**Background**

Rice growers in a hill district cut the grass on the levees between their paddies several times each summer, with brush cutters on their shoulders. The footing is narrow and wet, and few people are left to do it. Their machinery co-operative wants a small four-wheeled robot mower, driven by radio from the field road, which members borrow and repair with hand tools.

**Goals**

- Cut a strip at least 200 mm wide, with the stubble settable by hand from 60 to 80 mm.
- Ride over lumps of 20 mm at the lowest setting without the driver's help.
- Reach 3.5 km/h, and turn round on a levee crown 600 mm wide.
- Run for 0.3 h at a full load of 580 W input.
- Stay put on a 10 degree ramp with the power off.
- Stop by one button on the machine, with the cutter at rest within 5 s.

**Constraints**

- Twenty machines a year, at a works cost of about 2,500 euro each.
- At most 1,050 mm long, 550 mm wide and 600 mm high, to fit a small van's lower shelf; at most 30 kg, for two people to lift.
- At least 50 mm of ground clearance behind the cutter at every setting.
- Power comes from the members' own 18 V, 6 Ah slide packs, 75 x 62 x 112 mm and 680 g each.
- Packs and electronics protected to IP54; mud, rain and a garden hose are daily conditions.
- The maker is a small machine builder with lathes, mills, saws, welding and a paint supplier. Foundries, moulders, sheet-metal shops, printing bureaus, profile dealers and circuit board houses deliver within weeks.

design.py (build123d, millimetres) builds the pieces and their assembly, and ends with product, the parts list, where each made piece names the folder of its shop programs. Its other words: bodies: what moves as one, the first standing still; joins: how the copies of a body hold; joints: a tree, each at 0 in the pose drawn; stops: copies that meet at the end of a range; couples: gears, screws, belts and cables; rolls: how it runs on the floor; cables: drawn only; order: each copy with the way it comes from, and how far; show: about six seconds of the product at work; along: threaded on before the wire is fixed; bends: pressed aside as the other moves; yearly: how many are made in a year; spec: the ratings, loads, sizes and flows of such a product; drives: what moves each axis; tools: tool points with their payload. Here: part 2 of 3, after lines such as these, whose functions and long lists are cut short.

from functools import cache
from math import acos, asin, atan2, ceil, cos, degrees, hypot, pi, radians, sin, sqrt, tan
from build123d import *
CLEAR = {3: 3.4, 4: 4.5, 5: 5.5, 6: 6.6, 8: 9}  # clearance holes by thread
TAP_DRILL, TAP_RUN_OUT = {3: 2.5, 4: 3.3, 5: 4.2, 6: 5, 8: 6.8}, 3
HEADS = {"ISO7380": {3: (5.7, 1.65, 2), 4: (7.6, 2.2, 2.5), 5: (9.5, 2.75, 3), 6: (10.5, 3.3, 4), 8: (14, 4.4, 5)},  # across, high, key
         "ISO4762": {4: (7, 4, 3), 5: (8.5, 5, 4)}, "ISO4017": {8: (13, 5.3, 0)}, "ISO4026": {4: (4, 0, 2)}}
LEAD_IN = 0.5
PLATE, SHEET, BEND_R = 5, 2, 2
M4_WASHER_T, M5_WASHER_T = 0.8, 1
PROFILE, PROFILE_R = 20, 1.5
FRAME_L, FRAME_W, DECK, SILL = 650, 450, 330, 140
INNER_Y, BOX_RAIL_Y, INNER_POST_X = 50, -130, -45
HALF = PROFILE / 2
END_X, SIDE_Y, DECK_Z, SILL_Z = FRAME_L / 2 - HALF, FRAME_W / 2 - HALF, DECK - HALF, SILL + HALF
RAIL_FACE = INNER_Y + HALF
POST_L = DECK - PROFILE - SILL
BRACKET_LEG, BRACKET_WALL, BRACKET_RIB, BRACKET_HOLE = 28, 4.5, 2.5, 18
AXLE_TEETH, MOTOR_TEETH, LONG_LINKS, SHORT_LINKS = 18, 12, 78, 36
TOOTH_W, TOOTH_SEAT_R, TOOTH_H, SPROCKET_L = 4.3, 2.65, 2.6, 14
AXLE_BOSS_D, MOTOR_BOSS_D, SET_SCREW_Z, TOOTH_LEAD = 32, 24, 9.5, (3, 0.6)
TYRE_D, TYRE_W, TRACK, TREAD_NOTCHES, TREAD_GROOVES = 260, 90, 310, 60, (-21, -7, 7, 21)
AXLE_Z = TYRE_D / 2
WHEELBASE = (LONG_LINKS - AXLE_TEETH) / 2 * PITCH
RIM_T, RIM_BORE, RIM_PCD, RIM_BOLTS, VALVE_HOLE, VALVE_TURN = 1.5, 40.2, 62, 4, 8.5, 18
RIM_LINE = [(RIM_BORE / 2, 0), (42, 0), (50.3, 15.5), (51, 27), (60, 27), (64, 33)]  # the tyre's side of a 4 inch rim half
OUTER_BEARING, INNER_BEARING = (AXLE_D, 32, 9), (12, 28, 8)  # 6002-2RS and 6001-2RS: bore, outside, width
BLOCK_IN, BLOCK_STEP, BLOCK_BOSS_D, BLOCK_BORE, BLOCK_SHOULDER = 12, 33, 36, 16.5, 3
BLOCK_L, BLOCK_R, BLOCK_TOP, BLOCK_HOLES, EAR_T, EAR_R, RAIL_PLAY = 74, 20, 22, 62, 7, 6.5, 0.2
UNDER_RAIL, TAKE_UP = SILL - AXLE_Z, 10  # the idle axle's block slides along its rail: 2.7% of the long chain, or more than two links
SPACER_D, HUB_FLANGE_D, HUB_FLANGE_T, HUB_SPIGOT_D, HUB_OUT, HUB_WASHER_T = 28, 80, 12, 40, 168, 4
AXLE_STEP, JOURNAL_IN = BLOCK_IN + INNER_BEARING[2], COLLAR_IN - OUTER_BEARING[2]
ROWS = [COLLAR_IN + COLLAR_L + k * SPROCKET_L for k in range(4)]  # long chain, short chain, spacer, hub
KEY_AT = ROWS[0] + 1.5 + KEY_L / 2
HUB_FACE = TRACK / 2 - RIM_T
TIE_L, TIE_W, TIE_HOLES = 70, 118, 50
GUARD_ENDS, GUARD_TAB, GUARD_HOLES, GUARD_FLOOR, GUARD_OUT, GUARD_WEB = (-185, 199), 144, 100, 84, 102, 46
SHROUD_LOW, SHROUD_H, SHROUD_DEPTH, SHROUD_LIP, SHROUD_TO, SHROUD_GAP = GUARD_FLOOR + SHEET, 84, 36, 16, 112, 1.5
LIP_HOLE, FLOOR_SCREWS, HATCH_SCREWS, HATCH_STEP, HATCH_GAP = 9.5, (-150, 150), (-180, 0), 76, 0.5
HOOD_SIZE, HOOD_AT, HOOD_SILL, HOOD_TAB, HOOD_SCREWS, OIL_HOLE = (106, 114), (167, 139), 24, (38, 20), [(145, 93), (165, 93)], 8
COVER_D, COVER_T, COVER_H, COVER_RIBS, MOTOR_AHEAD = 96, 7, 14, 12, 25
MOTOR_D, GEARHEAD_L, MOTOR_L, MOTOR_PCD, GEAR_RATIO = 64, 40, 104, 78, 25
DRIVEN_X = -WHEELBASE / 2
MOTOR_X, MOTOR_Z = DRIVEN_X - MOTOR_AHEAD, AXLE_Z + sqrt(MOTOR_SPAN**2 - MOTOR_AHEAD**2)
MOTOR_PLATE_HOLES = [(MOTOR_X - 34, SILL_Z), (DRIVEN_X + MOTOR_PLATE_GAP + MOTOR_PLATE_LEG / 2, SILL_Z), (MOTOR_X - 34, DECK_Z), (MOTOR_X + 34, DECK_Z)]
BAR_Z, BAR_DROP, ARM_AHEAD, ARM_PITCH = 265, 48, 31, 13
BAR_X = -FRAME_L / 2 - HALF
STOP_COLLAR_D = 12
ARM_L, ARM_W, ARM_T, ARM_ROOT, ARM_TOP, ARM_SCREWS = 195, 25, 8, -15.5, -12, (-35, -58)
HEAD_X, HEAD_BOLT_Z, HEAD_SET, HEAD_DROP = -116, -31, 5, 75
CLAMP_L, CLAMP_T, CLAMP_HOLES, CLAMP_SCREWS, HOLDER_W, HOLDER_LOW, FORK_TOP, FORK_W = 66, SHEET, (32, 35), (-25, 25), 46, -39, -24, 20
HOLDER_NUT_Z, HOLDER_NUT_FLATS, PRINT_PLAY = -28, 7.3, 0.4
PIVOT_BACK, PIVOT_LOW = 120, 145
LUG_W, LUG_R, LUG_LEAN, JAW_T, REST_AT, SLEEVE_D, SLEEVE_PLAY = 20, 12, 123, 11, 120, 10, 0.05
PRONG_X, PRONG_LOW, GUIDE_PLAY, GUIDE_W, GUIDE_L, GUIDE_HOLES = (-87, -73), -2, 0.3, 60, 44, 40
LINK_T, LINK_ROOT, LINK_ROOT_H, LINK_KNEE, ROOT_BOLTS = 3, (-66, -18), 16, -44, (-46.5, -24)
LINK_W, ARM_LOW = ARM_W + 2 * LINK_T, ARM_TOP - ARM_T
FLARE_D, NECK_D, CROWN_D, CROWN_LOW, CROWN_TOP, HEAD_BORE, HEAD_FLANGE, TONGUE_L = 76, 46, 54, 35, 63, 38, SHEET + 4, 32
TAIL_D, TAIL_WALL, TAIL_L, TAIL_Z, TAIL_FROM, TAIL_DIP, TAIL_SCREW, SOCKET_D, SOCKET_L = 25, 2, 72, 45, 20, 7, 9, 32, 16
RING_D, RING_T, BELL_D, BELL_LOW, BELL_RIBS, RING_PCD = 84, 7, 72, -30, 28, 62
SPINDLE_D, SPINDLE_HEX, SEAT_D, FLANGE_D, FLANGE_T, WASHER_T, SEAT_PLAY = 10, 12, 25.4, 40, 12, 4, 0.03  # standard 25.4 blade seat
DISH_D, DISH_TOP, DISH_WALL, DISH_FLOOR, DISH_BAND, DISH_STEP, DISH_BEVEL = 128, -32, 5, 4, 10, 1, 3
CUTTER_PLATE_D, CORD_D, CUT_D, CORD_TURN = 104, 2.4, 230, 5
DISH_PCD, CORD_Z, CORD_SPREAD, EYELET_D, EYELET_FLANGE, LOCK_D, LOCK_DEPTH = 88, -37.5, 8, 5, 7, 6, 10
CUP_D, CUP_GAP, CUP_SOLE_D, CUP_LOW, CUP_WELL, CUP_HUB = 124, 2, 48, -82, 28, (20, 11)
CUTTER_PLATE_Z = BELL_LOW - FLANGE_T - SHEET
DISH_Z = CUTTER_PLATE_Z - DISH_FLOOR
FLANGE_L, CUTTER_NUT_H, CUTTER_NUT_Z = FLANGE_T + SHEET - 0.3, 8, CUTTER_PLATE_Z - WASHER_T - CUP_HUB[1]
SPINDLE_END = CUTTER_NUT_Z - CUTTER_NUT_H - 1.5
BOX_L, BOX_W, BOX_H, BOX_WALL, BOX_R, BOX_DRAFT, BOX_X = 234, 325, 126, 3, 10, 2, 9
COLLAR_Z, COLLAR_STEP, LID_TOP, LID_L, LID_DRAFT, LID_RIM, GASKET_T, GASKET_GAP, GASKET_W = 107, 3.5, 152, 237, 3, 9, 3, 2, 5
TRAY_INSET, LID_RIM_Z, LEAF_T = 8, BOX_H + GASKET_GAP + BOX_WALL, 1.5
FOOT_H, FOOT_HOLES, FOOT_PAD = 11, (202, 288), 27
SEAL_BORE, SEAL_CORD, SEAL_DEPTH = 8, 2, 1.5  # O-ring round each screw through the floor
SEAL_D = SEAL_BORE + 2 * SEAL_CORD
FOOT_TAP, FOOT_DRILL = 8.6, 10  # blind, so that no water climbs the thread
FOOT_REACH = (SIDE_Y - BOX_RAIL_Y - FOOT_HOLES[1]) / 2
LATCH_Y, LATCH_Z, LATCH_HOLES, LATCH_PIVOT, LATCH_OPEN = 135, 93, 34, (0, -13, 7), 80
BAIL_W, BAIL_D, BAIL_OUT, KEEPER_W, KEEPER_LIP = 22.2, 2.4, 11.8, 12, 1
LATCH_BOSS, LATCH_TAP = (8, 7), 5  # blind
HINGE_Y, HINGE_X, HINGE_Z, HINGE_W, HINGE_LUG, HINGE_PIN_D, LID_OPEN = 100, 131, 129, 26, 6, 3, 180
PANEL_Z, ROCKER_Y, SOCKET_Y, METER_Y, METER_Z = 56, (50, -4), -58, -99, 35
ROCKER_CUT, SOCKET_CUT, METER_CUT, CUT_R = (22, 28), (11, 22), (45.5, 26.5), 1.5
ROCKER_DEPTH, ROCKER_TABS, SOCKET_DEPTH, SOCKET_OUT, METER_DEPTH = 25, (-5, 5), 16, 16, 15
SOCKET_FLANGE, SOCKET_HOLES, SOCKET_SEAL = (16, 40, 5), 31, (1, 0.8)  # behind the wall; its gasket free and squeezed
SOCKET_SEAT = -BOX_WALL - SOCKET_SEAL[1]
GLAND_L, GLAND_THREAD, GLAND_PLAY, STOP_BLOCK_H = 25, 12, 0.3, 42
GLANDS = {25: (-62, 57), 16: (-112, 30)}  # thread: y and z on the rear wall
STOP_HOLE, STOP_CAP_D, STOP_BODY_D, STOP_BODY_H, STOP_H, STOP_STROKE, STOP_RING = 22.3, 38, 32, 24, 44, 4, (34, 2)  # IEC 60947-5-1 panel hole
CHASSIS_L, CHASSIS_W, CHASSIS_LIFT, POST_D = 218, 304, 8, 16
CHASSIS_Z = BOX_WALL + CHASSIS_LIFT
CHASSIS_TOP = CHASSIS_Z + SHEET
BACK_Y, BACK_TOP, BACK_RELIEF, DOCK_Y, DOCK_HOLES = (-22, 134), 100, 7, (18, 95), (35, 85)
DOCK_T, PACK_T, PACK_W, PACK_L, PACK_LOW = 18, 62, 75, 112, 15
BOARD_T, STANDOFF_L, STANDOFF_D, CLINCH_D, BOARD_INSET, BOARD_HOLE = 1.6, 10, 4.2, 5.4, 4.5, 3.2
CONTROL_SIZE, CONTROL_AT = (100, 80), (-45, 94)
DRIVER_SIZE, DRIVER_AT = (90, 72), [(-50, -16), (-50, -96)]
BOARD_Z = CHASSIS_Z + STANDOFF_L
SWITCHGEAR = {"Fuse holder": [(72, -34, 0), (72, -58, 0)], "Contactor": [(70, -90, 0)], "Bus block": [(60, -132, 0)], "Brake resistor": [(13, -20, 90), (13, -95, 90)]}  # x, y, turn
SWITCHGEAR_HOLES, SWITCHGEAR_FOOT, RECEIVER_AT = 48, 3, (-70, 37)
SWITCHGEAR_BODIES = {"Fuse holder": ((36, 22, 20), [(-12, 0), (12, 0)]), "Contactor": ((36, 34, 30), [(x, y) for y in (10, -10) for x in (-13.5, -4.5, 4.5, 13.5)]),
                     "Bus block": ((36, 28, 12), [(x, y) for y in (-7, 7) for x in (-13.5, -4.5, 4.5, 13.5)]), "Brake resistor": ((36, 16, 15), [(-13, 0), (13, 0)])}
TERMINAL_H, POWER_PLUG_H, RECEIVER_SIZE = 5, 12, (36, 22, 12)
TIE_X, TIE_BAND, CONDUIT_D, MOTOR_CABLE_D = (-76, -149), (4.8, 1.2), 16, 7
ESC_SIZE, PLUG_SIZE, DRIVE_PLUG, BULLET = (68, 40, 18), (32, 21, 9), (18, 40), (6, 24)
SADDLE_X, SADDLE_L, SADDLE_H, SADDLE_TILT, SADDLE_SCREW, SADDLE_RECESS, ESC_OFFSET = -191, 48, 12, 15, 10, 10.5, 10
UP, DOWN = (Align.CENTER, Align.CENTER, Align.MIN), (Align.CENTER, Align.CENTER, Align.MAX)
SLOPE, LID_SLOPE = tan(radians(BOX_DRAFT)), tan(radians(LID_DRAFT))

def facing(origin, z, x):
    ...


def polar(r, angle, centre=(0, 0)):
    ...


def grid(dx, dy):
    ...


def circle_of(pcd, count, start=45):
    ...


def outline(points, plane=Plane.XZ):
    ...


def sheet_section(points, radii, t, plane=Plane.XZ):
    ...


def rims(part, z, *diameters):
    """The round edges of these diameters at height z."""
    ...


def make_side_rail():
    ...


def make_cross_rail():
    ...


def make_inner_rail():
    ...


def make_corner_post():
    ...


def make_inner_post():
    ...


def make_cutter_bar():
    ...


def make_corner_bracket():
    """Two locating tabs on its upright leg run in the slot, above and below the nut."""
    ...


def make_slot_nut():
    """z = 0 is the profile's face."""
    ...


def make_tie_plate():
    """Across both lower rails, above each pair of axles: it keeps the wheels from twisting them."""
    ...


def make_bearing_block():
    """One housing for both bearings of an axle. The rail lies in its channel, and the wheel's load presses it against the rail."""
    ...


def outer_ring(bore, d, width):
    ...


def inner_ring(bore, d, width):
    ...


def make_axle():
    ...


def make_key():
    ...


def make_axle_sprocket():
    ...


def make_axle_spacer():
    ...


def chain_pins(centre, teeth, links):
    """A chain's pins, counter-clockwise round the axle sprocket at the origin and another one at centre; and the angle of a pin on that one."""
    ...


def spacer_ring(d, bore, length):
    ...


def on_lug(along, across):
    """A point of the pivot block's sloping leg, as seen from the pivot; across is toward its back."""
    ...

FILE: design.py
def make_cutter_rotor():
    top = -RING_T - 0.5
    with BuildPart() as rotor:
        with Locations((0, 0, top)):
            Cylinder(BELL_D / 2 - 2, top - BELL_LOW, align=DOWN)
            with PolarLocations(BELL_D / 2 - 2, BELL_RIBS):
                Box(4, 3, top - BELL_LOW - 4, align=DOWN)
            Cylinder(30.5, top - BELL_LOW - 4, align=DOWN, mode=Mode.SUBTRACT)
        with Locations((0, 0, 3)):
            Cylinder(SPINDLE_D / 2 - 0.01, 3 - SPINDLE_END, align=DOWN)  # it ends in an M10 x 1.25 left-hand thread
            Cylinder(8, 2.9, align=DOWN)
        with BuildSketch(Plane.XY.offset(BELL_LOW)):
            RegularPolygon(SPINDLE_HEX / 2 - 0.03, 6, major_radius=False)
        extrude(amount=-FLANGE_T)
    return rotor.part


def make_cutter_flange():
    """Its spigot is a little shorter than the plate is thick, so that the nut squeezes the plate, metal on metal. A bar in either side hole holds it against the nut."""
    with BuildPart() as flange:
        Cylinder(FLANGE_D / 2, FLANGE_T, align=DOWN)
        Cylinder((SEAT_D - SEAT_PLAY) / 2, FLANGE_L, align=DOWN)
        chamfer(rims(flange.part, 0, FLANGE_D) + rims(flange.part, -FLANGE_L, SEAT_D - SEAT_PLAY), LEAD_IN)
        with BuildSketch():
            RegularPolygon(SPINDLE_HEX / 2, 6, major_radius=False)
        extrude(amount=-FLANGE_L, mode=Mode.SUBTRACT)
        with Locations(*[up(-BELL_LOW) * radial(FLANGE_D / 2, turn) for turn in LOCK_TURNS]):
            Cylinder(LOCK_D / 2, LOCK_DEPTH, align=DOWN, mode=Mode.SUBTRACT)
    return flange.part


def make_cutter_plate():
    with BuildPart() as plate:
        with BuildSketch():
            Circle(CUTTER_PLATE_D / 2)
            Circle(SEAT_D / 2, mode=Mode.SUBTRACT)
            with Locations(*circle_of(DISH_PCD, 4)):
                Circle(2, mode=Mode.SUBTRACT)
        extrude(amount=SHEET)
    return plate.part


def radial(r, turn):
    """A place in the cords' plane, with z pointing away from the spindle."""
    return Rot(0, 0, turn) * Pos(r, 0, CORD_Z) * Rot(0, 90, 0)


def make_cutter_dish():
    """The washer centres it, and four screws hold it to the plate. The cords leave through eyelets in its rim."""
    r, band = DISH_D / 2, DISH_TOP - DISH_BAND
    section = [(FLANGE_D / 2, DISH_Z), (r - DISH_STEP - DISH_BEVEL, DISH_Z), (r - DISH_STEP, DISH_Z + DISH_BEVEL), (r - DISH_STEP, band), (r, band), (r, DISH_TOP),
               (r - DISH_WALL, DISH_TOP), (r - DISH_WALL, CUTTER_PLATE_Z), (FLANGE_D / 2, CUTTER_PLATE_Z)]
    with BuildPart() as dish:
        revolve(outline(section))
        chamfer(rims(dish.part, DISH_TOP, DISH_D, DISH_D - 2 * DISH_WALL) + rims(dish.part, DISH_Z, FLANGE_D), LEAD_IN)
        with Locations(*circle_of(DISH_PCD, 4)):
            Hole(CLEAR[4] / 2, DISH_D)
        for d, turns in ((EYELET_D, EYELET_TURNS), (LOCK_D + 0.5, LOCK_TURNS)):
            with Locations(*[radial(r, turn) for turn in turns]):
                Cylinder(d / 2, 2 * DISH_WALL, align=DOWN, mode=Mode.SUBTRACT)
    return dish.part


def make_eyelet():
    """Its flange lies inside the rim, where the spin seats it; z points outward."""
    with BuildPart() as eyelet:
        Cylinder(EYELET_D / 2 + 0.04, DISH_WALL + 0.3, align=UP)
        Cylinder(EYELET_FLANGE / 2, 0.6, align=DOWN)
        Hole(CORD_D / 2 + 0.1)
        fillet(rims(eyelet.part, DISH_WALL + 0.3, CORD_D + 0.2), 0.8)
    return eyelet.part


def make_cutter_washer():
    return spacer_ring(FLANGE_D - SEAT_PLAY, SPINDLE_D, WASHER_T)


def make_glide_hub():
    return washer(SPINDLE_D + 0.1, *CUP_HUB)


def make_glide_cup():
    """It stands still on its own bearing while the dish spins, and its flank is the ramp on which the head rides up."""
    r, top, sole, bore, boss = CUP_D / 2, DISH_Z - CUP_GAP, CUP_SOLE_D / 2, CUP_HUB[0] / 2 + 0.05, CUP_WELL / 2 + 5
    section = [(bore, top), (boss, top), (boss, CUP_LOW + 7), (sole, CUP_LOW + 7), (r - 6, top), (r, top), (r, top - 1.5), (sole, CUP_LOW), (CUP_WELL / 2, CUP_LOW),
               (CUP_WELL / 2, CUTTER_NUT_Z + 0.5), (bore, CUTTER_NUT_Z + 0.5)]
    with BuildPart() as cup:
        revolve(outline(section))
        fillet(rims(cup.part, CUP_LOW, CUP_SOLE_D), 15)
    return cup.part


def make_cord():
    """A cut length of trimmer line, doubled and pushed through two eyelets by hand; the spin draws its bight against the rim."""
    bight = DISH_D / 2 - DISH_WALL - 2
    with BuildPart() as cord:
        with BuildLine() as line:
            legs = [Line(polar(CUT_D / 2, s * CORD_SPREAD), polar(bight, s * CORD_SPREAD)) for s in (-1, 1)]
            TangentArc(legs[0] @ 1, legs[1] @ 1, tangent=legs[0] % 1)
        with BuildSketch(Plane(legs[0] @ 0, z_dir=legs[0] % 0)):
            Circle(CORD_D / 2)
        sweep(path=line.wire())
    return cord.part


# ---------------------------------------------------------------- Control box


def on_wall(side, y, z, out=0):
    """A place on the outside of the box's front (-1) or rear (1) wall, with z pointing out and y up."""
    return facing((side * (BOX_L / 2 + z * SLOPE + out), y, z), (side, 0, -SLOPE), (0, side, 0))


def tray(section, floor):
    """A wall section, drawn in x and z, led round the box's plan, and the floor between the heights given."""
    with BuildPart() as shell:
        with BuildSketch(Plane.XY.offset(floor[0])) as plan:
            RectangleRounded(BOX_L - 2 * TRAY_INSET, BOX_W - 2 * TRAY_INSET, BOX_R - TRAY_INSET)
        extrude(amount=floor[1] - floor[0])
        sweep(section, plan.sketch_local.wire())
    return shell.part


def box_line():
    """The outside of the box's wall, from floor to rim."""
    wall = lambda z, out=0: (BOX_L / 2 + z * SLOPE + out, z)
    return [wall(0, -TRAY_INSET), wall(0), wall(COLLAR_Z), wall(COLLAR_Z + COLLAR_STEP, COLLAR_STEP), wall(BOX_H, COLLAR_STEP)], [BOX_WALL + 4, 1.5, BOX_WALL + 1.5]


def lid_line():
    """The outside of the lid, from rim to top."""
    skirt = LID_L / 2 + (LID_TOP - LID_RIM_Z) * LID_SLOPE
    return [(BOX_L / 2 + LID_RIM, LID_RIM_Z), (skirt, LID_RIM_Z), (LID_L / 2, LID_TOP), (BOX_L / 2 - TRAY_INSET, LID_TOP)], [1.5, BOX_WALL + 3]


def hinge_lugs(web, lugs, bore):
    """The lugs of one hinge, moulded on a wall; the origin is on the pin."""
    with BuildPart() as hinge:
        for y, width in lugs:
            extrude(Pos(0, y, 0) * outline(web), width / 2, both=True)
            with Locations(Pos(0, y, 0) * Rot(90, 0, 0)):
                Cylinder(3.5, width)
        with Locations(Rot(90, 0, 0)):
            Hole(bore / 2)
    return hinge.part


def make_box():
    """A heel between each pair of lugs stops the lid when it lies flat open."""
    heel = extrude(outline([(0, -4), (0, -7), (-7, -13), (-7, -5.5), (-5.5, -5.5)]), HINGE_W / 2, both=True)
    lugs = hinge_lugs([(-7, -5.5), (-7, -13), (1, -3), (1, 0), (-2, 0), (-5.5, -5.5)], [(s * (HINGE_W - HINGE_LUG) / 2, HINGE_LUG) for s in (-1, 1)], HINGE_PIN_D - 0.05)
    with BuildPart() as box:
        add(tray(sheet_section(*box_line(), BOX_WALL), (0, BOX_WALL)))
        add([hinge * part for hinge in HINGES for part in (lugs, heel)])
        with Locations(*[place * up(-1) for place in LATCH_SCREWS]):
            Cylinder(LATCH_BOSS[0] / 2, LATCH_BOSS[1] - 1, align=DOWN)
        with Locations(*LATCH_SCREWS):
            Cylinder(1.5, LATCH_TAP, align=DOWN, mode=Mode.SUBTRACT)
        for place, size in PANEL_CUTS:
            with BuildSketch(Plane(place)):
                RectangleRounded(*size, CUT_R)
            extrude(amount=2 * BOX_WALL, both=True, mode=Mode.SUBTRACT)
        for place, d in BOX_HOLES + [(p, thread + GLAND_PLAY) for thread, p in GLAND.items()]:
            with Locations(place):
                Cylinder(d / 2, 2.2 * BOX_WALL, mode=Mode.SUBTRACT)
    return box.part


def make_lid():
    """Each latch's bail lies behind the lip of a keeper."""
    lug = hinge_lugs([(0, 0), (0, 7), (-12.5, 15), (-12.5, 5), (-3, 3)], [(0, HINGE_W - 2 * HINGE_LUG - 0.4)], HINGE_PIN_D + 0.1)
    seat, lip = -BOX_L / 2 - BAIL_OUT, LID_RIM_Z + KEEPER_LIP
    keeper = [(-BOX_L / 2 - LID_RIM + 1, LID_RIM_Z), (seat - 0.5, LID_RIM_Z), (seat - 1.3, lip), (seat - 2, lip), (seat - 4.5, LID_RIM_Z - 1.5), (seat - 4.5, LID_RIM_Z - BOX_WALL),
              (-BOX_L / 2 - LID_RIM + 1, LID_RIM_Z - BOX_WALL)]
    with BuildPart() as lid:
        add(tray(sheet_section(*lid_line(), BOX_WALL), (LID_TOP - BOX_WALL, LID_TOP)))
        add([hinge * lug for hinge in HINGES])
        for s in (-1, 1):
            extrude(Pos(0, s * LATCH_Y, 0) * outline(keeper), KEEPER_W / 2, both=True)
        with Locations((0, 0, LID_TOP)):
            Hole(STOP_HOLE / 2, BOX_WALL)
    return lid.part


def make_gasket():
    """Drawn free: the box's rim presses a third of the way into it."""
    with BuildPart() as gasket:
        with BuildSketch():
            for grow, mode in ((LID_RIM, Mode.ADD), (LID_RIM - GASKET_W, Mode.SUBTRACT)):
                RectangleRounded(BOX_L + 2 * grow, BOX_W + 2 * grow, BOX_R + grow, mode=mode)
        extrude(amount=GASKET_T)
    return gasket.part


def make_box_foot():
    """Its origin is under the box's screw; its toe reaches along x to the rail."""
    with BuildPart() as foot:
        with BuildSketch():
            with Locations((FOOT_REACH / 2, 0)):
                RectangleRounded(FOOT_REACH + PROFILE, PROFILE, 3)
        extrude(amount=FOOT_H)
        with Locations((FOOT_PAD - HALF, 0, PLATE)):
            Box(FOOT_REACH, PROFILE, FOOT_H, align=(Align.MIN, Align.CENTER, Align.MIN), mode=Mode.SUBTRACT)
        with Locations((0, 0, FOOT_H)):
            CounterBoreHole(2.5, SEAL_D / 2, SEAL_DEPTH, FOOT_TAP)
            Hole(TAP_DRILL[5] / 2, FOOT_DRILL)
        with Locations((FOOT_REACH, 0, 0)):
            Hole(CLEAR[5] / 2)
    return foot.part


def make_foot_seal():
    with BuildPart() as ring:
        Torus((SEAL_BORE + SEAL_CORD) / 2, SEAL_CORD / 2)
    return ring.part


def make_latch_base():
    with BuildPart() as base:
        with Locations((0, -5, 0)):
            Box(22, 26, LEAF_T, align=UP)
        with BuildSketch():
            SlotCenterToCenter(LATCH_HOLES, 9)
        extrude(amount=LEAF_T)
        with Locations(*[(s * 10, LATCH_PIVOT[1], 0) for s in (-1, 1)]):
            Box(2, 10, 11, align=UP)
        with Locations(Pos(LATCH_PIVOT) * Rot(0, 90, 0)):
            Cylinder(1.5, 28)
        with Locations(*[(s * LATCH_HOLES / 2, 0, 0) for s in (-1, 1)]):
            Hole(CLEAR[3] / 2)
    return base.part


def make_latch_lever():
    with BuildPart() as lever:
        with Locations((0, LATCH_PIVOT[1] - 4, 2.5)):
            Box(26, 38, 11, align=(Align.CENTER, Align.MIN, Align.MIN))
            Box(BAIL_W, 38, 9.5, align=(Align.CENTER, Align.MIN, Align.MIN), mode=Mode.SUBTRACT)
        with Locations((0, 12, 0)):
            Box(30, 12, 8, align=(Align.CENTER, Align.MIN, Align.MIN), mode=Mode.SUBTRACT)
        with Locations(Pos(LATCH_PIVOT) * Rot(0, 90, 0)):
            Hole(1.55)
    return lever.part


def make_latch_bail():
    """A loop of spring wire. It pulls outboard of the lever's pin, so the gasket holds the latch shut; it swings with the lever"""
    catch, root = (on_wall(-1, 0, LATCH_Z).inverse() * Pos(-BOX_L / 2 - BAIL_OUT, 0, LID_RIM_Z + BAIL_D / 2)).position, Vector(0, 2, 9)
    plane = Plane((catch + root) / 2, x_dir=(1, 0, 0), z_dir=Vector(1, 0, 0).cross(catch - root))
    with BuildPart() as bail:
        with BuildSketch(plane, mode=Mode.PRIVATE) as loop:
            RectangleRounded(BAIL_W - BAIL_D, (catch - root).length, 3)
        with BuildSketch(Plane(catch, z_dir=(1, 0, 0))):
            Circle(BAIL_D / 2)
        sweep(path=loop.sketch.wire())
    return bail.part


def make_hinge_pin():
    with BuildPart() as pin:
        Cylinder(HINGE_PIN_D / 2, HINGE_W, align=UP)
    return pin.part


def make_stop_body():
    with BuildPart() as body:
        Cylinder(STOP_BODY_D / 2, STOP_BODY_H, align=UP)
        Cylinder(11, 14, align=DOWN)
        Box(16, 14, STOP_BLOCK_H, align=DOWN)  # contact block
        with Locations((0, 0, STOP_BODY_H - 3)):
            Cylinder(9, STOP_STROKE + 3, align=DOWN, mode=Mode.SUBTRACT)
        with Locations((0, 0, 8)):
            Cylinder(6.05, STOP_BODY_H, align=UP, mode=Mode.SUBTRACT)
    return body.part


def make_stop_cap():
    low = STOP_BODY_H + STOP_STROKE
    with BuildPart() as cap:
        with BuildSketch(Plane.XZ):
            with BuildLine():
                line = [(0, low), (STOP_BODY_D / 2, low), (STOP_BODY_D / 2, low + 6), (STOP_CAP_D / 2, low + 8), (STOP_CAP_D / 2, STOP_H - 1.5), (0, STOP_H)]
                FilletPolyline(*line, radius=[1, 1, 1, 3])
                Line(line[-1], line[0])
            make_face()
        revolve()
        with Locations((0, 0, low)):
            Cylinder(6, 15, align=DOWN)
        with Locations((0, 0, STOP_BODY_H - 3)):
            Cylinder(8.8, 3, align=DOWN)
    return cap.part


def panel_part(cut, bezel, depth):
    """A body that fills its cut-out, a bezel before the wall and two sprung barbs behind it."""
    with BuildPart() as part:
        with BuildSketch():
            RectangleRounded(cut[0] + 2 * bezel, cut[1] + 2 * bezel, 2)
        extrude(amount=2)
        with BuildSketch():
            RectangleRounded(cut[0] - 0.3, cut[1] - 0.3, CUT_R)
        extrude(amount=-depth)
        for s in (-1, 1):
            barb = [(s * (cut[1] / 2 - 1), -BOX_WALL - 0.1), (s * (cut[1] / 2 + 0.5), -BOX_WALL - 0.1), (s * (cut[1] / 2 - 1), -BOX_WALL - 8)]
            extrude(outline(barb, Plane.YZ), 2.5, both=True)
    return part.part


def make_rocker():
    with BuildPart() as switch:
        add(panel_part(ROCKER_CUT, 1.5, ROCKER_DEPTH - 7))
        extrude(outline([(-11, 2), (11, 2), (11, 8), (0, 4), (-11, 3)], Plane.YZ), 8.5, both=True)
        with Locations(*[(0, y, 0) for y in ROCKER_TABS]):
            Box(6.3, 0.8, ROCKER_DEPTH, align=DOWN)
    return switch.part


def socket_flange(hole):
    with BuildSketch() as face:
        RectangleRounded(*SOCKET_FLANGE[:2], 3)
        with GridLocations(0, SOCKET_HOLES, 1, 2):
            Circle(hole / 2, mode=Mode.SUBTRACT)
    return face.sketch


def make_cutter_socket():
    """Its flange is screwed to the wall from behind; it is drawn with its plug in."""
    with BuildPart() as socket:
        extrude(Pos(0, 0, SOCKET_SEAT) * socket_flange(3), -SOCKET_FLANGE[2])
        with BuildSketch(Plane.XY.offset(-SOCKET_DEPTH)):
            RectangleRounded(SOCKET_CUT[0] - 0.4, SOCKET_CUT[1] - 0.4, CUT_R)
        extrude(amount=SOCKET_DEPTH + SOCKET_OUT)
    return socket.part


def make_socket_gasket():
    with BuildPart() as gasket:
        with BuildSketch():
            add(socket_flange(CLEAR[3]))
            RectangleRounded(*SOCKET_CUT, CUT_R, mode=Mode.SUBTRACT)
        extrude(amount=SOCKET_SEAL[0])
    return gasket.part


def make_voltmeter():
    with BuildPart() as meter:
        add(panel_part(METER_CUT, 1.25, METER_DEPTH))
        with Locations((0, 0, 1.5)):
            Box(38, 19, 1, align=UP, mode=Mode.SUBTRACT)
    return meter.part


def gland(d, flats, bore):
    with BuildPart() as part:
        Cylinder(d / 2, GLAND_THREAD, align=DOWN)
        extrude(hexagon(flats), 3.5)
        Cylinder(flats / 2 - 2, 6, align=UP)
        with Locations((0, 0, 5.5)):
            Cylinder(flats / 2 + 1, GLAND_L - 5.5, align=UP)
        fillet(rims(part.part, GLAND_L, flats + 2), 3)
        Hole(bore / 2)
    return part.part


def make_conduit_gland():
    with BuildPart() as part:
        add(gland(25, 29, 12))
        with Locations((0, 0, 6)):
            Cylinder(CONDUIT_D / 2, GLAND_L, align=UP, mode=Mode.SUBTRACT)
    return part.part


def make_cable_gland():
    return gland(16, 19, MOTOR_CABLE_D)


# ---------------------------------------------------------------- Inside the box


def board_holes(size):
    return grid(size[0] - 2 * BOARD_INSET, size[1] - 2 * BOARD_INSET)


def chassis_floor():
    with BuildSketch() as floor:
        RectangleRounded(CHASSIS_L, CHASSIS_W, 5)
        with Locations((CHASSIS_L / 2, sum(BACK_Y) / 2)):
            RectangleRounded(2 * BACK_RELIEF, BACK_Y[1] - BACK_Y[0] + 2 * SHEET, 0.9, mode=Mode.SUBTRACT)
            Rectangle(2 * BACK_RELIEF, BACK_Y[1] - BACK_Y[0], align=(Align.MAX, Align.CENTER))
            Rectangle(2 * (BEND_R + SHEET), BACK_Y[1] - BACK_Y[0], mode=Mode.SUBTRACT)
        for points, d in CHASSIS_HOLES:
            with Locations(*points):
                Circle(d / 2, mode=Mode.SUBTRACT)
    return floor.sketch


def make_chassis():
    """The plate for boards and switchgear; its back stands up for the battery docks."""
    back = [(CHASSIS_L / 2 - BACK_RELIEF, 0), (CHASSIS_L / 2, 0), (CHASSIS_L / 2, BACK_TOP)]
    with BuildPart() as chassis:
        extrude(chassis_floor(), SHEET)
        extrude(sheet_section(back, [BEND_R + SHEET], SHEET, Plane.XZ.offset(-sum(BACK_Y) / 2)), (BACK_Y[1] - BACK_Y[0]) / 2, both=True)
        fillet(chassis.edges().filter_by(Axis.X).group_by(Axis.Z)[-1], 5)
        with Locations(*DOCK_SCREWS):
            Cylinder(CLEAR[4] / 2, SHEET, align=DOWN, mode=Mode.SUBTRACT)
    return chassis.part


def make_chassis_post():
    return spacer_ring(POST_D, CLEAR[5], CHASSIS_LIFT)


def board(size):
    with BuildPart() as bare:
        with BuildSketch():
            RectangleRounded(*size, 2)
            with Locations(*board_holes(size)):
                Circle(BOARD_HOLE / 2, mode=Mode.SUBTRACT)
        extrude(amount=BOARD_T)
    return bare.part


def make_control_board():
    return board(CONTROL_SIZE)


def make_wheel_driver():
    return board(DRIVER_SIZE)


def pack_rails(play):
    """The T-rail on which a pack slides down onto its dock; x = 0 is the dock's face."""
    with BuildSketch() as rails:
        Rectangle(4 - play, 44 + 2 * play, align=(Align.MIN, Align.CENTER))
        with Locations((4 - play, 0)):
            Rectangle(4 + 2 * play, 52 + 2 * play, align=(Align.MIN, Align.CENTER))
    return rails.sketch


def make_dock():
    """z = 0 is the underside of the chassis."""
    with BuildPart() as dock:
        with Locations((DOCK_T / 2, 0, SHEET + 3)):
            Box(DOCK_T, PACK_W - 5, BACK_TOP - SHEET - 3, align=UP)
        extrude(Pos(0, 0, PACK_LOW + 15) * pack_rails(0.15), BACK_TOP, mode=Mode.SUBTRACT)
        with Locations(*[Pos(DOCK_T, 0, z) * Rot(0, 90, 0) for z in DOCK_HOLES]):
            Cylinder(2, 8, align=DOWN, mode=Mode.SUBTRACT)
        with Locations((8, 0, 70)):
            Box(2, 12.4, 5, align=UP, mode=Mode.SUBTRACT)  # the latch's notch
    return dock.part


def make_battery():
    with BuildPart() as pack:
        with Locations((-PACK_T / 2, 0, PACK_LOW)):
            Box(PACK_T, PACK_W, PACK_L, align=UP)
        fillet(pack.edges().filter_by_position(Axis.X, -PACK_T - 1, -1), 7)
        extrude(Pos(0, 0, PACK_LOW + 15) * pack_rails(0), BACK_TOP - PACK_LOW - 15)
        extrude(outline([(8, 70.2), (8.7, 74.8), (8, 74.8)]), 6, both=True)  # sprung latch
    return pack.part


def switchgear(size):
    """A body on a foot with two screw holes; its terminals are on top."""
    with BuildPart() as unit:
        with BuildSketch():
            RectangleRounded(SWITCHGEAR_HOLES + 12, size[1], 4)
        extrude(amount=SWITCHGEAR_FOOT)
        Box(*size, align=UP)
        with Locations(*[(s * SWITCHGEAR_HOLES / 2, 0, 0) for s in (-1, 1)]):
            Hole(CLEAR[4] / 2)
    return unit.part


def with_terminals(name):
    size, terminals = SWITCHGEAR_BODIES[name]
    with BuildPart() as unit:
        add(switchgear(size))
        with Locations(*[(x, y, size[2]) for x, y in terminals]):
            Cylinder(2.5, TERMINAL_H, align=UP)
    return unit.part


def make_fuse_holder():
    return with_terminals("Fuse holder")


def make_contactor():
    return with_terminals("Contactor")


def make_bus_block():
    return with_terminals("Bus block")


def make_brake_resistor():
    return with_terminals("Brake resistor")


def rounded_block(size, r):
    with BuildPart() as block:
        Box(*size)
        fillet(block.edges(), r)
    return block.part


def make_receiver():
    return rounded_block(RECEIVER_SIZE, 1.5)


def make_cutter_controller():
    with BuildPart() as controller:
        add(rounded_block(ESC_SIZE, 4))
        with Locations((0, 0, ESC_SIZE[2] / 2)):
            Box(36, 22, 1.6)  # heat spreader
    return controller.part


def make_saddle():
    """The cutter controller is taped to its slope."""
    rise = SADDLE_L / 2 * tan(radians(SADDLE_TILT))
    with BuildPart() as saddle:
        extrude(outline([(-SADDLE_L / 2, 0), (SADDLE_L / 2, 0), (SADDLE_L / 2, SADDLE_H + rise), (-SADDLE_L / 2, SADDLE_H - rise)]), HALF, both=True)
        fillet(saddle.edges().filter_by(Axis.Z), 3)
        with Locations((SADDLE_SCREW, 0, 2 * SADDLE_H)):
            CounterBoreHole(CLEAR[5] / 2, SADDLE_RECESS / 2, 2 * SADDLE_H - PLATE)
    return saddle.part


def make_motor_plug():
    with BuildPart() as plug:
        add(rounded_block(PLUG_SIZE, 2))
        Box(1, PLUG_SIZE[1] + 1, PLUG_SIZE[2] + 1, mode=Mode.SUBTRACT)
        Box(3, PLUG_SIZE[1] - 2, PLUG_SIZE[2] - 2)
    return plug.part


def round_plug(d, length):
    """A mated pair along x, with a tapered boot at each end."""
    half = [(-length / 2, 0), (-length / 2, 0.3 * d), (-0.3 * length, d / 2)]
    with BuildPart() as plug:
        revolve(outline([*half, *[(-x, r) for x, r in reversed(half)]]), Axis.X)
    return plug.part


def make_drive_plug():
    return round_plug(*DRIVE_PLUG)


def make_bullet_plug():
    return round_plug(*BULLET)


def cable_tie(below, tail):
    """Round a rail that lies along x, and what hangs under it; the tail stands up at the inner top corner."""
    width, t = TIE_BAND
    with BuildPart() as tie:
        with BuildSketch(Plane.YZ):
            with Locations((0, -below / 2)):
                for grow, mode in ((t, Mode.ADD), (0, Mode.SUBTRACT)):
                    loop = Rectangle(PROFILE + 2 * grow, PROFILE + below + 2 * grow, mode=Mode.PRIVATE)
                    low, high = loop.vertices().group_by(Axis.Y)
                    add(loop.face().fillet_2d(PROFILE_R + grow + below / 2 - bool(below), low).moved(Pos(0, below / 2)), mode=mode)
            with Locations((HALF + t / 2, HALF)):
                Rectangle(t, tail, align=(Align.CENTER, Align.MIN))
        extrude(amount=width / 2, both=True)
        with Locations((0, HALF, HALF)):
            Box(width + 3, 6, 5, align=UP)
    return tie.part


def make_conduit_tie():
    return cable_tie(CONDUIT_D, 24)


def make_rail_tie():
    return cable_tie(0, 26)


# ---------------------------------------------------------------- Standard fasteners


def hexagon(flats):
    with BuildSketch() as sketch:
        RegularPolygon(flats / 2, 6, major_radius=False)
    return sketch.sketch


def screw(standard, d, length):
    across, high, key = HEADS[standard][d]
    with BuildPart() as part:
        if standard == "ISO4017":
            extrude(hexagon(across), high)
        elif standard == "ISO7380":
            with BuildSketch(Plane.XZ):
                with BuildLine():
                    Polyline((0.2 * across, high), (0, high), (0, 0), (across / 2, 0), (across / 2, 0.15 * high))
                    RadiusArc((across / 2, 0.15 * high), (0.2 * across, high), -0.6 * across)
                make_face()
            revolve()
        elif high:
            Cylinder(across / 2, high, align=UP)
        Cylinder(d / 2, length, align=DOWN)
        if key:
            extrude(Pos(0, 0, high) * hexagon(key), -0.55 * (high or d), mode=Mode.SUBTRACT)
    return part.part


def nut(d, flats, high, collar=0):
    with BuildPart() as part:
        extrude(hexagon(flats), high)
        if collar:
            Cylinder(0.47 * flats, high + collar, align=UP)
        Hole(d / 2)
    return part.part


def washer(bore, d, t):
    with BuildPart() as part:
        Cylinder(d / 2, t, align=UP)
        Hole(bore / 2)
    return part.part


def make_clinch_nut():
    with BuildPart() as part:
        Cylinder(3.95, 2, align=UP)
        Cylinder(CLINCH_D / 2, 0.9, align=DOWN)
        Hole(2)
    return part.part


# ---------------------------------------------------------------- Where the copies stand

HERE, FLIP, SIGNS = Location(), Rot(180, 0, 0), (-1, 1)
ALONG_X, ALONG_Y = Rot(0, 90, 0), Rot(90, 0, 0)
SIDES = {"left": HERE, "right": Rot(0, 0, 180)}  # the right side is the left one turned half round
AXLES = {"left front": ("left", DRIVEN_X), "left rear": ("left", -DRIVEN_X), "right rear": ("right", DRIVEN_X), "right front": ("right", -DRIVEN_X)}
DRIVEN = {side: name for name, (side, x) in AXLES.items() if x == DRIVEN_X}
IDLE = {side: name for name, (side, x) in AXLES.items() if x != DRIVEN_X}
AXLE = {name: SIDES[side] * Pos(x, 0, AXLE_Z) * ALONG_Y for name, (side, x) in AXLES.items()}
MOTOR = {side: turn * Pos(MOTOR_X, -RAIL_FACE - PLATE, MOTOR_Z) * ALONG_Y for side, turn in SIDES.items()}
STATOR = {"left": MOTOR["left"], "right": MOTOR["right"] * Rot(0, 0, 180)}  # both cable entries face the rear
OUTPUT = {side: m * Rot(0, 0, chain_pins((-MOTOR_AHEAD, MOTOR_Z - AXLE_Z), MOTOR_TEETH, SHORT_LINKS)[1] + 180 / MOTOR_TEETH) for side, m in MOTOR.items()}
PINION = {side: o * Pos(0, 0, ROWS[1] + TOOTH_W - RAIL_FACE - PLATE) * FLIP for side, o in OUTPUT.items()}
BLOCK_SCREWS = [facing((s * BLOCK_HOLES / 2, UNDER_RAIL, INNER_Y), (0, -1, 0), (1, 0, 0)) for s in SIGNS]
BEARINGS = {"Bearing": (OUTER_BEARING, JOURNAL_IN), "Small bearing": (INNER_BEARING, BLOCK_IN)}
SHROUDS = {side: turn * facing((0, -GUARD_OUT, SHROUD_LOW), (0, 1, 0), (-1, 0, 0)) for side, turn in SIDES.items()}
FLOOR_NUTS = [facing((-x, SHEET, LIP_HOLE), (0, 1, 0), (1, 0, 0)) for x in FLOOR_SCREWS]
HATCH_NUTS = [facing((x, SHROUD_H - SHEET, LIP_HOLE), (0, -1, 0), (1, 0, 0)) for x in HATCH_SCREWS]
LIP_NUTS, THROUGH_TWO = FLOOR_NUTS + HATCH_NUTS, Pos(0, 0, -2 * SHEET) * FLIP
HOODS = {f"{side} hood": shroud for side, shroud in SHROUDS.items()}
HATCHES = {f"{side} hatch": shroud for side, shroud in SHROUDS.items()}
SET_SCREW = facing((0, MOTOR_BOSS_D / 2, SET_SCREW_Z), (0, 1, 0), (1, 0, 0))
CONE = Vector(RIM_LINE[1][0], 0, RIM_LINE[1][1]), Vector(RIM_LINE[2][0], 0, RIM_LINE[2][1])
VALVE = Rot(0, 0, VALVE_TURN) * facing((CONE[0] + CONE[1]) / 2, (CONE[1] - CONE[0]).cross(Vector(0, 1, 0)), (0, 1, 0))

PIVOT = Pos(BAR_X + PIVOT_BACK, 0, BAR_Z - PIVOT_LOW)
GUIDE = Pos(-END_X, 0, SILL) * FLIP
ARM = Pos(BAR_X - ARM_AHEAD, 0, BAR_Z) * Rot(0, -ARM_PITCH, 0)
LINK_PINS = [ARM.inverse() * PIVOT * Pos(x, 0, z) * ALONG_Y for x, z in ((0, 0), on_lug(REST_AT, LUG_R + (SLEEVE_D - SLEEVE_PLAY) / 2))]
BLOCK_BOLTS = [Pos(x, 0, ARM_LOW - LINK_ROOT_H / 2) * ALONG_Y for x in ROOT_BOLTS]
LINK_BOLTS = LINK_PINS + BLOCK_BOLTS
HOLDER = ARM * Pos(HEAD_X, 0, 0)
HEAD = HOLDER * Pos(0, 0, HEAD_BOLT_Z) * Rot(0, HEAD_SET, 0) * Pos(0, 0, -HEAD_DROP)
ROTOR = HEAD * Rot(0, 0, CORD_TURN)
TAIL = Pos(0, 0, TAIL_Z) * Rot(0, 90 + TAIL_DIP, 0) * Pos(0, 0, TAIL_FROM)
TAIL_LOCK = facing((0, SOCKET_D / 2 - 0.5, TAIL_SCREW), (0, 1, 0), (1, 0, 0))
LEAD = Pos(-CROWN_D / 2, 0, TAIL_Z) * Rot(0, -90, 0)
CORD_TURNS, LOCK_TURNS = (0, 180), (90, 270)
EYELET_TURNS = [turn + s * CORD_SPREAD for turn in CORD_TURNS for s in SIGNS]

BOX = Pos(BOX_X, (BOX_RAIL_Y + SIDE_Y) / 2, DECK + FOOT_H)

CHASSIS = BOX * Pos(0, 0, CHASSIS_Z)
STOP = BOX * Pos(0, 0, LID_TOP + STOP_RING[1])
FEET = [BOX * Pos(x, y, -FOOT_H) * Rot(0, 0, 90 if y > 0 else -90) for x, y in grid(*FOOT_HOLES)]
LATCHES = [on_wall(-1, s * LATCH_Y, LATCH_Z) for s in SIGNS]
ROCKERS = [on_wall(-1, y, PANEL_Z) for y in ROCKER_Y]
SOCKET, METER = on_wall(-1, SOCKET_Y, PANEL_Z), on_wall(-1, METER_Y, METER_Z)
GLAND = {d: on_wall(1, *at) for d, at in GLANDS.items()}
LATCH_SCREWS = [latch * Pos(s * LATCH_HOLES / 2, 0, 0) for latch in LATCHES for s in SIGNS]
SOCKET_SCREWS = [SOCKET * Pos(0, s * SOCKET_HOLES / 2, 0) for s in SIGNS]
HINGES = [Pos(HINGE_X, s * HINGE_Y, HINGE_Z) for s in SIGNS]
PANEL_CUTS = [*[(p, ROCKER_CUT) for p in ROCKERS], (SOCKET, SOCKET_CUT), (METER, METER_CUT)]
BOX_HOLES = [*[(p, CLEAR[3]) for p in SOCKET_SCREWS], *[(Pos(x, y, 0) * FLIP, CLEAR[5]) for x, y in grid(*FOOT_HOLES)]]
BOARDS = [(CONTROL_AT, CONTROL_SIZE), *[(at, DRIVER_SIZE) for at in DRIVER_AT]]
STANDOFFS = [(at[0] + x, at[1] + y) for at, size in BOARDS for x, y in board_holes(size)]
CLINCHES = [polar(s * SWITCHGEAR_HOLES / 2, turn, (x, y)) for places in SWITCHGEAR.values() for x, y, turn in places for s in SIGNS]
CHASSIS_HOLES = [(grid(*FOOT_HOLES), CLEAR[5]), (STANDOFFS, STANDOFF_D), (CLINCHES, CLINCH_D)]
DOCK_SCREWS = [Pos(CHASSIS_L / 2, y, z) * ALONG_X for y in DOCK_Y for z in DOCK_HOLES]
DOCKS = [CHASSIS * Pos(CHASSIS_L / 2 - SHEET - DOCK_T, y, 0) for y in DOCK_Y]
CONTROL, DRIVERS = BOX * Pos(*CONTROL_AT, BOARD_Z), [BOX * Pos(*at, BOARD_Z) for at in DRIVER_AT]
GEAR = {name: [BOX * Pos(x, y, CHASSIS_TOP) * Rot(0, 0, turn) for x, y, turn in places] for name, places in SWITCHGEAR.items()}
RECEIVER = BOX * Pos(*RECEIVER_AT, CHASSIS_TOP + RECEIVER_SIZE[2] / 2)
SADDLE = Pos(SADDLE_X, -INNER_Y, DECK)
ESC = SADDLE * Pos(0, ESC_OFFSET, SADDLE_H) * Rot(0, -SADDLE_TILT, 0) * Pos(0, 0, ESC_SIZE[2] / 2)
DECK_PLUG = Pos(-298, -64, 341) * Rot(0, -12, 25)
DRIVE_PLUGS = {"left plug": Pos(-91, -50, 274) * Rot(0, 0, 78) * Rot(0, 14, 0), "right plug": Pos(347, -116, 238) * Rot(0, 100, 0)}
BULLETS = [Pos(-350 + 7 * k, -30, 146) * Rot(0, 0, -90) for k in (-1, 0, 1)]


def corner(x, y, z, a, b):
    """A bracket in the corner at x, y, z, with its legs along a and b."""
    return facing((x, y, z), b, a)


INNER_END = END_X - HALF
CORNERS = {
    **{f"deck {s}": [corner(t * INNER_END, s * (SIDE_Y - HALF), DECK_Z, (-t, 0, 0), (0, -s, 0)) for t in SIGNS] for s in SIGNS},
    **{f"rail {y}": [corner(t * INNER_END, y + HALF, DECK_Z, (0, 1, 0), (-t, 0, 0)) for t in SIGNS] for y in (BOX_RAIL_Y, -INNER_Y, INNER_Y)},
    "posts": [corner(t * INNER_END, s * SIDE_Y, DECK - PROFILE, (-t, 0, 0), (0, 0, -1)) for t in SIGNS for s in SIGNS],
    "sills": [corner(t * END_X, s * (SIDE_Y - HALF), SILL + PROFILE, (0, -s, 0), (0, 0, 1)) for t in SIGNS for s in SIGNS],
    **{side: [turn * corner(t * INNER_END, -RAIL_FACE, SILL_Z, (-t, 0, 0), (0, -1, 0)) for t in SIGNS] for side, turn in SIDES.items()},
    **{f"{side} post": [turn * corner(INNER_POST_X + HALF, -INNER_Y, z, (1, 0, 0), (0, 0, way)) for z, way in ((SILL + PROFILE, 1), (DECK - PROFILE, -1))] for side, turn in SIDES.items()},
    "bar": [corner(-FRAME_L / 2, s * SIDE_Y, BAR_Z + HALF, (-1, 0, 0), (0, 0, 1)) for s in SIGNS]}
LEG_A, LEG_B = Pos(BRACKET_HOLE, 0, 0), facing((0, 0, BRACKET_HOLE), (1, 0, 0), (0, 0, 1))
TIES = [Pos(s * WHEELBASE / 2, 0, SILL + PROFILE) for s in SIGNS]
STOP_COLLARS = [facing((-FRAME_L / 2, s * SIDE_Y, BAR_Z - HALF - BAR_DROP - STOP_COLLAR_D / 2), (-1, 0, 0), (0, 0, 1)) for s in SIGNS]


def on_rail_face(turn, x, z):
    return turn * Pos(x, -RAIL_FACE, z) * ALONG_Y


# Each seat is a place on a profile's face, with x along its slot: a nut lies behind it, and a screw passes through what it holds.
BRACKET_SEATS = {**{tag: [c * leg for c in corners for leg in (LEG_A, LEG_B)] for tag, corners in CORNERS.items() if tag != "bar"},
                 "bar": [c * Pos(HALF, 0, 0) * Rot(0, 0, 90) for c in CORNERS["bar"]], "bar clamps": [c * LEG_B for c in CORNERS["bar"]]}
PLATE_SEATS = {
    "ties": [tie * Pos(x, y, 0) for tie in TIES for x, y in grid(TIE_HOLES, 2 * INNER_Y)],
    **{f"{side} motor": [on_rail_face(turn, x, z) for x, z in MOTOR_PLATE_HOLES] for side, turn in SIDES.items()},
    "feet": [f * Pos(FOOT_REACH, 0, 0) * Rot(0, 0, 90) for f in FEET],
    "stops": STOP_COLLARS,
    "saddle": [SADDLE * Pos(SADDLE_SCREW, 0, 0)],
    "guide": [GUIDE * Pos(0, s * GUIDE_HOLES / 2, 0) * Rot(0, 0, 90) for s in SIGNS]}
BLOCK_SEATS = {f"{name} block": [a * seat for seat in BLOCK_SCREWS] for name, a in AXLE.items()}
JAW_SEATS = {"pivot": [Pos(BAR_X, 0, BAR_Z + HALF) * Rot(0, 0, 90)]}
GUARD_SEATS = {f"{side} guard": [on_rail_face(turn, s * GUARD_HOLES / 2, SILL_Z) for s in SIGNS] for side, turn in SIDES.items()}


def on(frames, *shifts):
    """For each tag, the places that these shifts give on each of its frames."""
    return {tag: [f * shift for f in (given if isinstance(given, list) else [given]) for shift in shifts or [HERE]] for tag, given in frames.items()}


def up(z):
    return Pos(0, 0, z)


def pattern(points, z):
    return [Pos(x, y, z) for x, y in points]


HEAD_BOLT_SEATS = [HOLDER * up(HEAD_BOLT_Z) * ALONG_Y * turn * up(HOLDER_W / 2) for turn in (HERE, FLIP)]
LINK_SEATS = {"arm": [ARM * bolt for bolt in LINK_BOLTS]}
EYELET_SEAT = sqrt((DISH_D / 2 - DISH_WALL) ** 2 - (EYELET_FLANGE / 2) ** 2)
PLACES = {
    "Side rail": {f"deck {s}": [Pos(0, s * SIDE_Y, DECK_Z) * ALONG_X] for s in SIGNS},
    "Cross rail": {tag: [Pos(s * END_X, 0, z) * ALONG_Y for s in SIGNS] for tag, z in (("deck", DECK_Z), ("sills", SILL_Z))},
    "Inner rail": {**{f"rail {y}": [Pos(0, y, DECK_Z) * ALONG_X] for y in (BOX_RAIL_Y, -INNER_Y, INNER_Y)}, **on(SIDES, Pos(0, -INNER_Y, SILL_Z) * ALONG_X)},
    "Corner post": {"posts": pattern(grid(2 * END_X, 2 * SIDE_Y), SILL + POST_L / 2)},
    "Inner post": on(SIDES, Pos(INNER_POST_X, -INNER_Y, (SILL_Z + DECK_Z) / 2)),
    "Cutter bar": {"bar": [Pos(BAR_X, 0, BAR_Z) * ALONG_Y]},
    "Corner bracket": CORNERS,
    "Slot nut": {**BRACKET_SEATS, **PLATE_SEATS, **GUARD_SEATS, **BLOCK_SEATS, **JAW_SEATS},
    "Slot screw": {**on(BRACKET_SEATS, up(BRACKET_WALL)), **on(PLATE_SEATS, up(PLATE))},
    "Guard screw": on(GUARD_SEATS, up(SHEET + M5_WASHER_T)),
    "Tie plate": {"ties": TIES},
    "Bearing block": on(AXLE),
    "Block screw": on(BLOCK_SEATS, up(EAR_T)),
    **{f"{name} {ring} ring": on(AXLE, up(z)) for name, (_, z) in BEARINGS.items() for ring in ("outer", "inner")},
    "Axle": on(AXLE),
    "Axle key": on(AXLE, up(KEY_AT)),
    "Axle washer": on(AXLE, up(BLOCK_IN) * FLIP),
    "Axle screw": on(AXLE, up(BLOCK_IN - 1.6) * FLIP),
    "Axle sprocket": {name: [a * up(z) for z in ROWS[:1 + (name in DRIVEN.values())]] for name, a in AXLE.items()},
    "Axle spacer": {name: [a * up(z) for z in ROWS[1 + (name in DRIVEN.values()):3]] for name, a in AXLE.items()},
    "Hub": on(AXLE),
    "Rim half": on(AXLE, up(TRACK / 2) * FLIP, up(TRACK / 2)),
    "Tyre": on(AXLE, up(TRACK / 2)),
    "Inner tube": on(AXLE, up(TRACK / 2)),
    "Rim screw": on(AXLE, *pattern(circle_of(RIM_PCD, RIM_BOLTS, 0), TRACK / 2 + RIM_T)),
    "Rim nut": on(AXLE, *[p * FLIP for p in pattern(circle_of(RIM_PCD, RIM_BOLTS, 0), HUB_FACE)]),
    "Wheel bolt": on(AXLE, *pattern(circle_of(RIM_PCD, RIM_BOLTS), TRACK / 2 + RIM_T)),
    "Hub washer": on(AXLE, up(HUB_OUT)),
    "Hub screw": on(AXLE, up(HUB_OUT + HUB_WASHER_T)),
    "Long chain": {side: [AXLE[name] * up(ROWS[0] + TOOTH_W / 2)] for side, name in DRIVEN.items()},
    "Short chain": {side: [AXLE[name] * up(ROWS[1] + TOOTH_W / 2)] for side, name in DRIVEN.items()},
    "Chain guard": on(SIDES, Pos(0, -RAIL_FACE, GUARD_FLOOR)),
    "Chain cover": on(SHROUDS),
    "Chain hatch": on(SHROUDS, Pos(0, SHROUD_H + SHEET, 0) * ALONG_Y),
    "Chain hood": on(SHROUDS, Pos(*HOOD_AT, -SHEET)),
    "Motor plate": on(MOTOR, up(-PLATE)),
    "Gear case": on(MOTOR),
    "Gear output": on(OUTPUT),
    "Drive stator": on(STATOR),
    "Drive rotor": on(MOTOR),
    "Motor bolt": on(MOTOR, *pattern(circle_of(MOTOR_PCD, 4), COVER_T)),
    "Motor sprocket": on(PINION),
    "Set screw": on(PINION, SET_SCREW),
    "M5 nut": {**on(MOTOR, *[p * FLIP for p in pattern(circle_of(MOTOR_PCD, 4), -PLATE)]), "head": [HEAD_BOLT_SEATS[1] * up(M5_WASHER_T)]},
    "Stop collar": {"stops": STOP_COLLARS},
    "Pivot block": {"bar": [PIVOT * ALONG_Y * up(-LUG_W / 2)]},
    "Jaw screw": on(JAW_SEATS, up(JAW_T)),
    "Guide plate": {"guide": [GUIDE]},
    "Pivot sleeve": {"arm": [ARM * pin * up(-ARM_W / 2) for pin in LINK_PINS]},
    "Thrust washer": {"bar": [PIVOT * ALONG_Y * turn * up(LUG_W / 2) for turn in (HERE, FLIP)]},
    "Pivot bolt": on(LINK_SEATS, up(LINK_W / 2)),
    "Pivot nut": on(LINK_SEATS, FLIP * up(LINK_W / 2)),
    "Arm link": {"arm": [ARM * ALONG_Y * up(z) for z in (-LINK_W / 2, ARM_W / 2)]},
    "Link block": {"arm": [ARM]},
    "Arm bracket": {"arm": [ARM]},
    "Arm": {"arm": [ARM]},
    "Arm bolt": {"arm": [ARM * Pos(x, 0, ARM_TOP + SHEET) for x in ARM_SCREWS]},
    "Clamp plate": {"arm": [HOLDER * up(ARM_TOP)]},
    "Arm screw": {"arm": [HOLDER * Pos(x, 0, ARM_TOP + CLAMP_T) for x in CLAMP_SCREWS]},
    "Clamp screw": {"arm": [HOLDER * p for p in pattern(grid(*CLAMP_HOLES), ARM_TOP + CLAMP_T)]},
    "Clamp nut": {"arm": [HOLDER * p * FLIP for p in pattern(grid(*CLAMP_HOLES), HOLDER_NUT_Z)]},
    "Head holder": {"arm": [HOLDER]},
    "Head bolt": {"head": [HEAD_BOLT_SEATS[0] * up(M5_WASHER_T)]},
    "Head": {"head": [HEAD]},
    "Tail tube": {"head": [HEAD * TAIL]},
    "Tail grommet": {"head": [HEAD * TAIL * up(TAIL_L)]},
    "Lead grommet": {"head": [HEAD * LEAD]},
    "Cutter guard": {"head": [HEAD]},
    "Cutter stator": {"head": [HEAD]},
    "M4 washer": {"head": [HEAD * p for p in pattern(circle_of(RING_PCD, 4), HEAD_FLANGE)]},
    "Head screw": {"head": [HEAD * p for p in pattern(circle_of(RING_PCD, 4), HEAD_FLANGE + M4_WASHER_T)]},
    "Cutter rotor": {"cutter": [ROTOR]},
    "Cutter flange": {"cutter": [ROTOR * up(BELL_LOW)]},
    "Cutter plate": {"cutter": [ROTOR * up(CUTTER_PLATE_Z)]},
    "Cutter dish": {"cutter": [ROTOR]},
    "Cutter washer": {"cutter": [ROTOR * up(CUTTER_PLATE_Z) * FLIP]},
    "Glide hub": {"cutter": [ROTOR * up(CUTTER_NUT_Z)]},
    "Glide cup": {"cup": [HEAD]},
    "Cutter nut": {"cutter": [ROTOR * up(CUTTER_NUT_Z) * FLIP]},
    "Eyelet": {"cutter": [ROTOR * radial(EYELET_SEAT, turn) for turn in EYELET_TURNS]},
    "Cord": {"cutter": [ROTOR * Rot(0, 0, turn) * up(CORD_Z) for turn in CORD_TURNS]},
    "M5 washer": {"head": HEAD_BOLT_SEATS, **on(GUARD_SEATS, up(SHEET))},
    "Box foot": {"feet": FEET},
    "Foot seal": on({"feet": FEET}, up(FOOT_H - SEAL_DEPTH / 2)),
    "Box": {"box": [BOX]},
    "Box screw": {"box": [BOX * p for p in pattern(grid(*FOOT_HOLES), CHASSIS_TOP)]},
    "Lid": {"lid": [BOX]},
    "Gasket": {"lid": [BOX * up(BOX_H + GASKET_GAP - GASKET_T)]},
    "Latch base": {"latches": [BOX * p for p in LATCHES]},
    "Latch lever": {"latches": [BOX * p for p in LATCHES]},
    "Latch bail": {"latches": [BOX * p for p in LATCHES]},
    "Hinge pin": {"box": [BOX * hinge * ALONG_Y * up(-HINGE_W / 2) for hinge in HINGES]},
    "Stop ring": {"lid": [BOX * up(LID_TOP)]},
    "Stop body": {"lid": [STOP]},
    "Stop cap": {"stop": [STOP]},
    "Stop nut": {"lid": [BOX * up(LID_TOP - BOX_WALL) * FLIP]},
    "Main switch": {"panel": [BOX * ROCKERS[0]]},
    "Start switch": {"panel": [BOX * ROCKERS[1]]},
    "Cutter socket": {"socket": [BOX * SOCKET]},
    "Socket gasket": {"socket": [BOX * SOCKET * up(SOCKET_SEAT)]},
    "Socket screw": {"socket": [BOX * p for p in SOCKET_SCREWS]},
    "Voltmeter": {"panel": [BOX * METER]},
    "Conduit gland": {"box": [BOX * GLAND[25]]},
    "Conduit gland nut": {"box": [BOX * GLAND[25] * up(-BOX_WALL) * FLIP]},
    "Cable gland": {"box": [BOX * GLAND[16]]},
    "Cable gland nut": {"box": [BOX * GLAND[16] * up(-BOX_WALL) * FLIP]},
    "Chassis": {"chassis": [CHASSIS]},
    "Chassis post": {"box": [BOX * p for p in pattern(grid(*FOOT_HOLES), BOX_WALL)]},
    "Standoff": {"chassis": [CHASSIS * p for p in pattern(STANDOFFS, 0)]},
    "Clinch nut": {"chassis": [CHASSIS * p * FLIP for p in pattern(CLINCHES, 0)], **on(SHROUDS, *LIP_NUTS, *pattern(HOOD_SCREWS, SHEET))},
    "Control board": {"chassis": [CONTROL]},
    "Wheel driver": {"chassis": DRIVERS},
    "M3 screw": {"boards": [BOX * p for p in pattern(STANDOFFS, BOARD_Z + BOARD_T)], "head": [HEAD * TAIL * TAIL_LOCK], "latches": [BOX * p * up(LEAF_T) for p in LATCH_SCREWS]},
    **{name: {"chassis": places} for name, places in GEAR.items()},
    "M4 screw": {"switchgear": [BOX * p for p in pattern(CLINCHES, CHASSIS_TOP + SWITCHGEAR_FOOT)], "docks": [CHASSIS * p for p in DOCK_SCREWS],
                 "cutter": [ROTOR * p * FLIP for p in pattern(circle_of(DISH_PCD, 4), DISH_Z)],
                 **on(SHROUDS, *[p * THROUGH_TWO for p in FLOOR_NUTS]), **on(HOODS, *[p * THROUGH_TWO for p in pattern(HOOD_SCREWS, SHEET)]),
                 **on(HATCHES, *[p * THROUGH_TWO for p in HATCH_NUTS])},
    "Receiver": {"chassis": [RECEIVER]},
    "Battery dock": {"chassis": DOCKS},
    "Battery": {"box": DOCKS},
    "Saddle": {"deck": [SADDLE]},
    "Cutter controller": {"deck": [ESC]},
    "Motor plug": {"deck": [DECK_PLUG]},
    "Drive plug": on(DRIVE_PLUGS),
    "Bullet plug": {"head": BULLETS},
    "Conduit tie": {"deck": [Pos(TIE_X[0], -SIDE_Y, DECK_Z)]},
    "Rail tie": {"deck": [Pos(TIE_X[1], SIDE_Y, DECK_Z) * FLIP]},
}


def copies(piece, shape):
    return [place * shape for places in PLACES[piece].values() for place in places]


def placed(piece, *tags):
    """Names and places of a piece's copies, all or those with these tags."""
    every = [(tag, place) for tag, places in PLACES[piece].items() for place in places]
    return [(f"{piece}-{k}", place) for k, (tag, place) in enumerate(every, 1) if not tags or tag in tags]


def named(piece, *tags):
    return [name for name, _ in placed(piece, *tags)]


if __name__ == "__main__":
    assembly = Compound(children=[
        *copies("Side rail", make_side_rail()),  # Side rail
        *copies("Cross rail", make_cross_rail()),  # Cross rail
        *copies("Inner rail", make_inner_rail()),  # Inner rail
        *copies("Corner post", make_corner_post()),  # Corner post
        *copies("Inner post", make_inner_post()),  # Inner post
        *copies("Cutter bar", make_cutter_bar()),  # Cutter bar
        *copies("Corner bracket", make_corner_bracket()),  # Corner bracket
        *copies("Slot nut", make_slot_nut()),  # Slot nut
        *copies("Slot screw", screw("ISO7380", 5, 10)),  # Slot screw
        *copies("Guard screw", screw("ISO7380", 5, 8)),  # Guard screw
        *copies("Tie plate", make_tie_plate()),  # Tie plate
        *copies("Bearing block", make_bearing_block()),  # Bearing block
        *copies("Block screw", screw("ISO4762", 5, 12)),  # Block screw
        *copies("Bearing outer ring", outer_ring(*OUTER_BEARING)),  # Bearing outer ring
        *copies("Bearing inner ring", inner_ring(*OUTER_BEARING)),  # Bearing inner ring
        *copies("Small bearing outer ring", outer_ring(*INNER_BEARING)),  # Small bearing outer ring
        *copies("Small bearing inner ring", inner_ring(*INNER_BEARING)),  # Small bearing inner ring
        *copies("Axle", make_axle()),  # Axle
        *copies("Axle key", make_key()),  # Axle key
        *copies("Axle washer", washer(6.4, 18, 1.6)),  # Axle washer
        *copies("Axle screw", screw("ISO7380", 6, 12)),  # Axle screw
        *copies("Axle sprocket", make_axle_sprocket()),  # Axle sprocket
        *copies("Axle spacer", make_axle_spacer()),  # Axle spacer
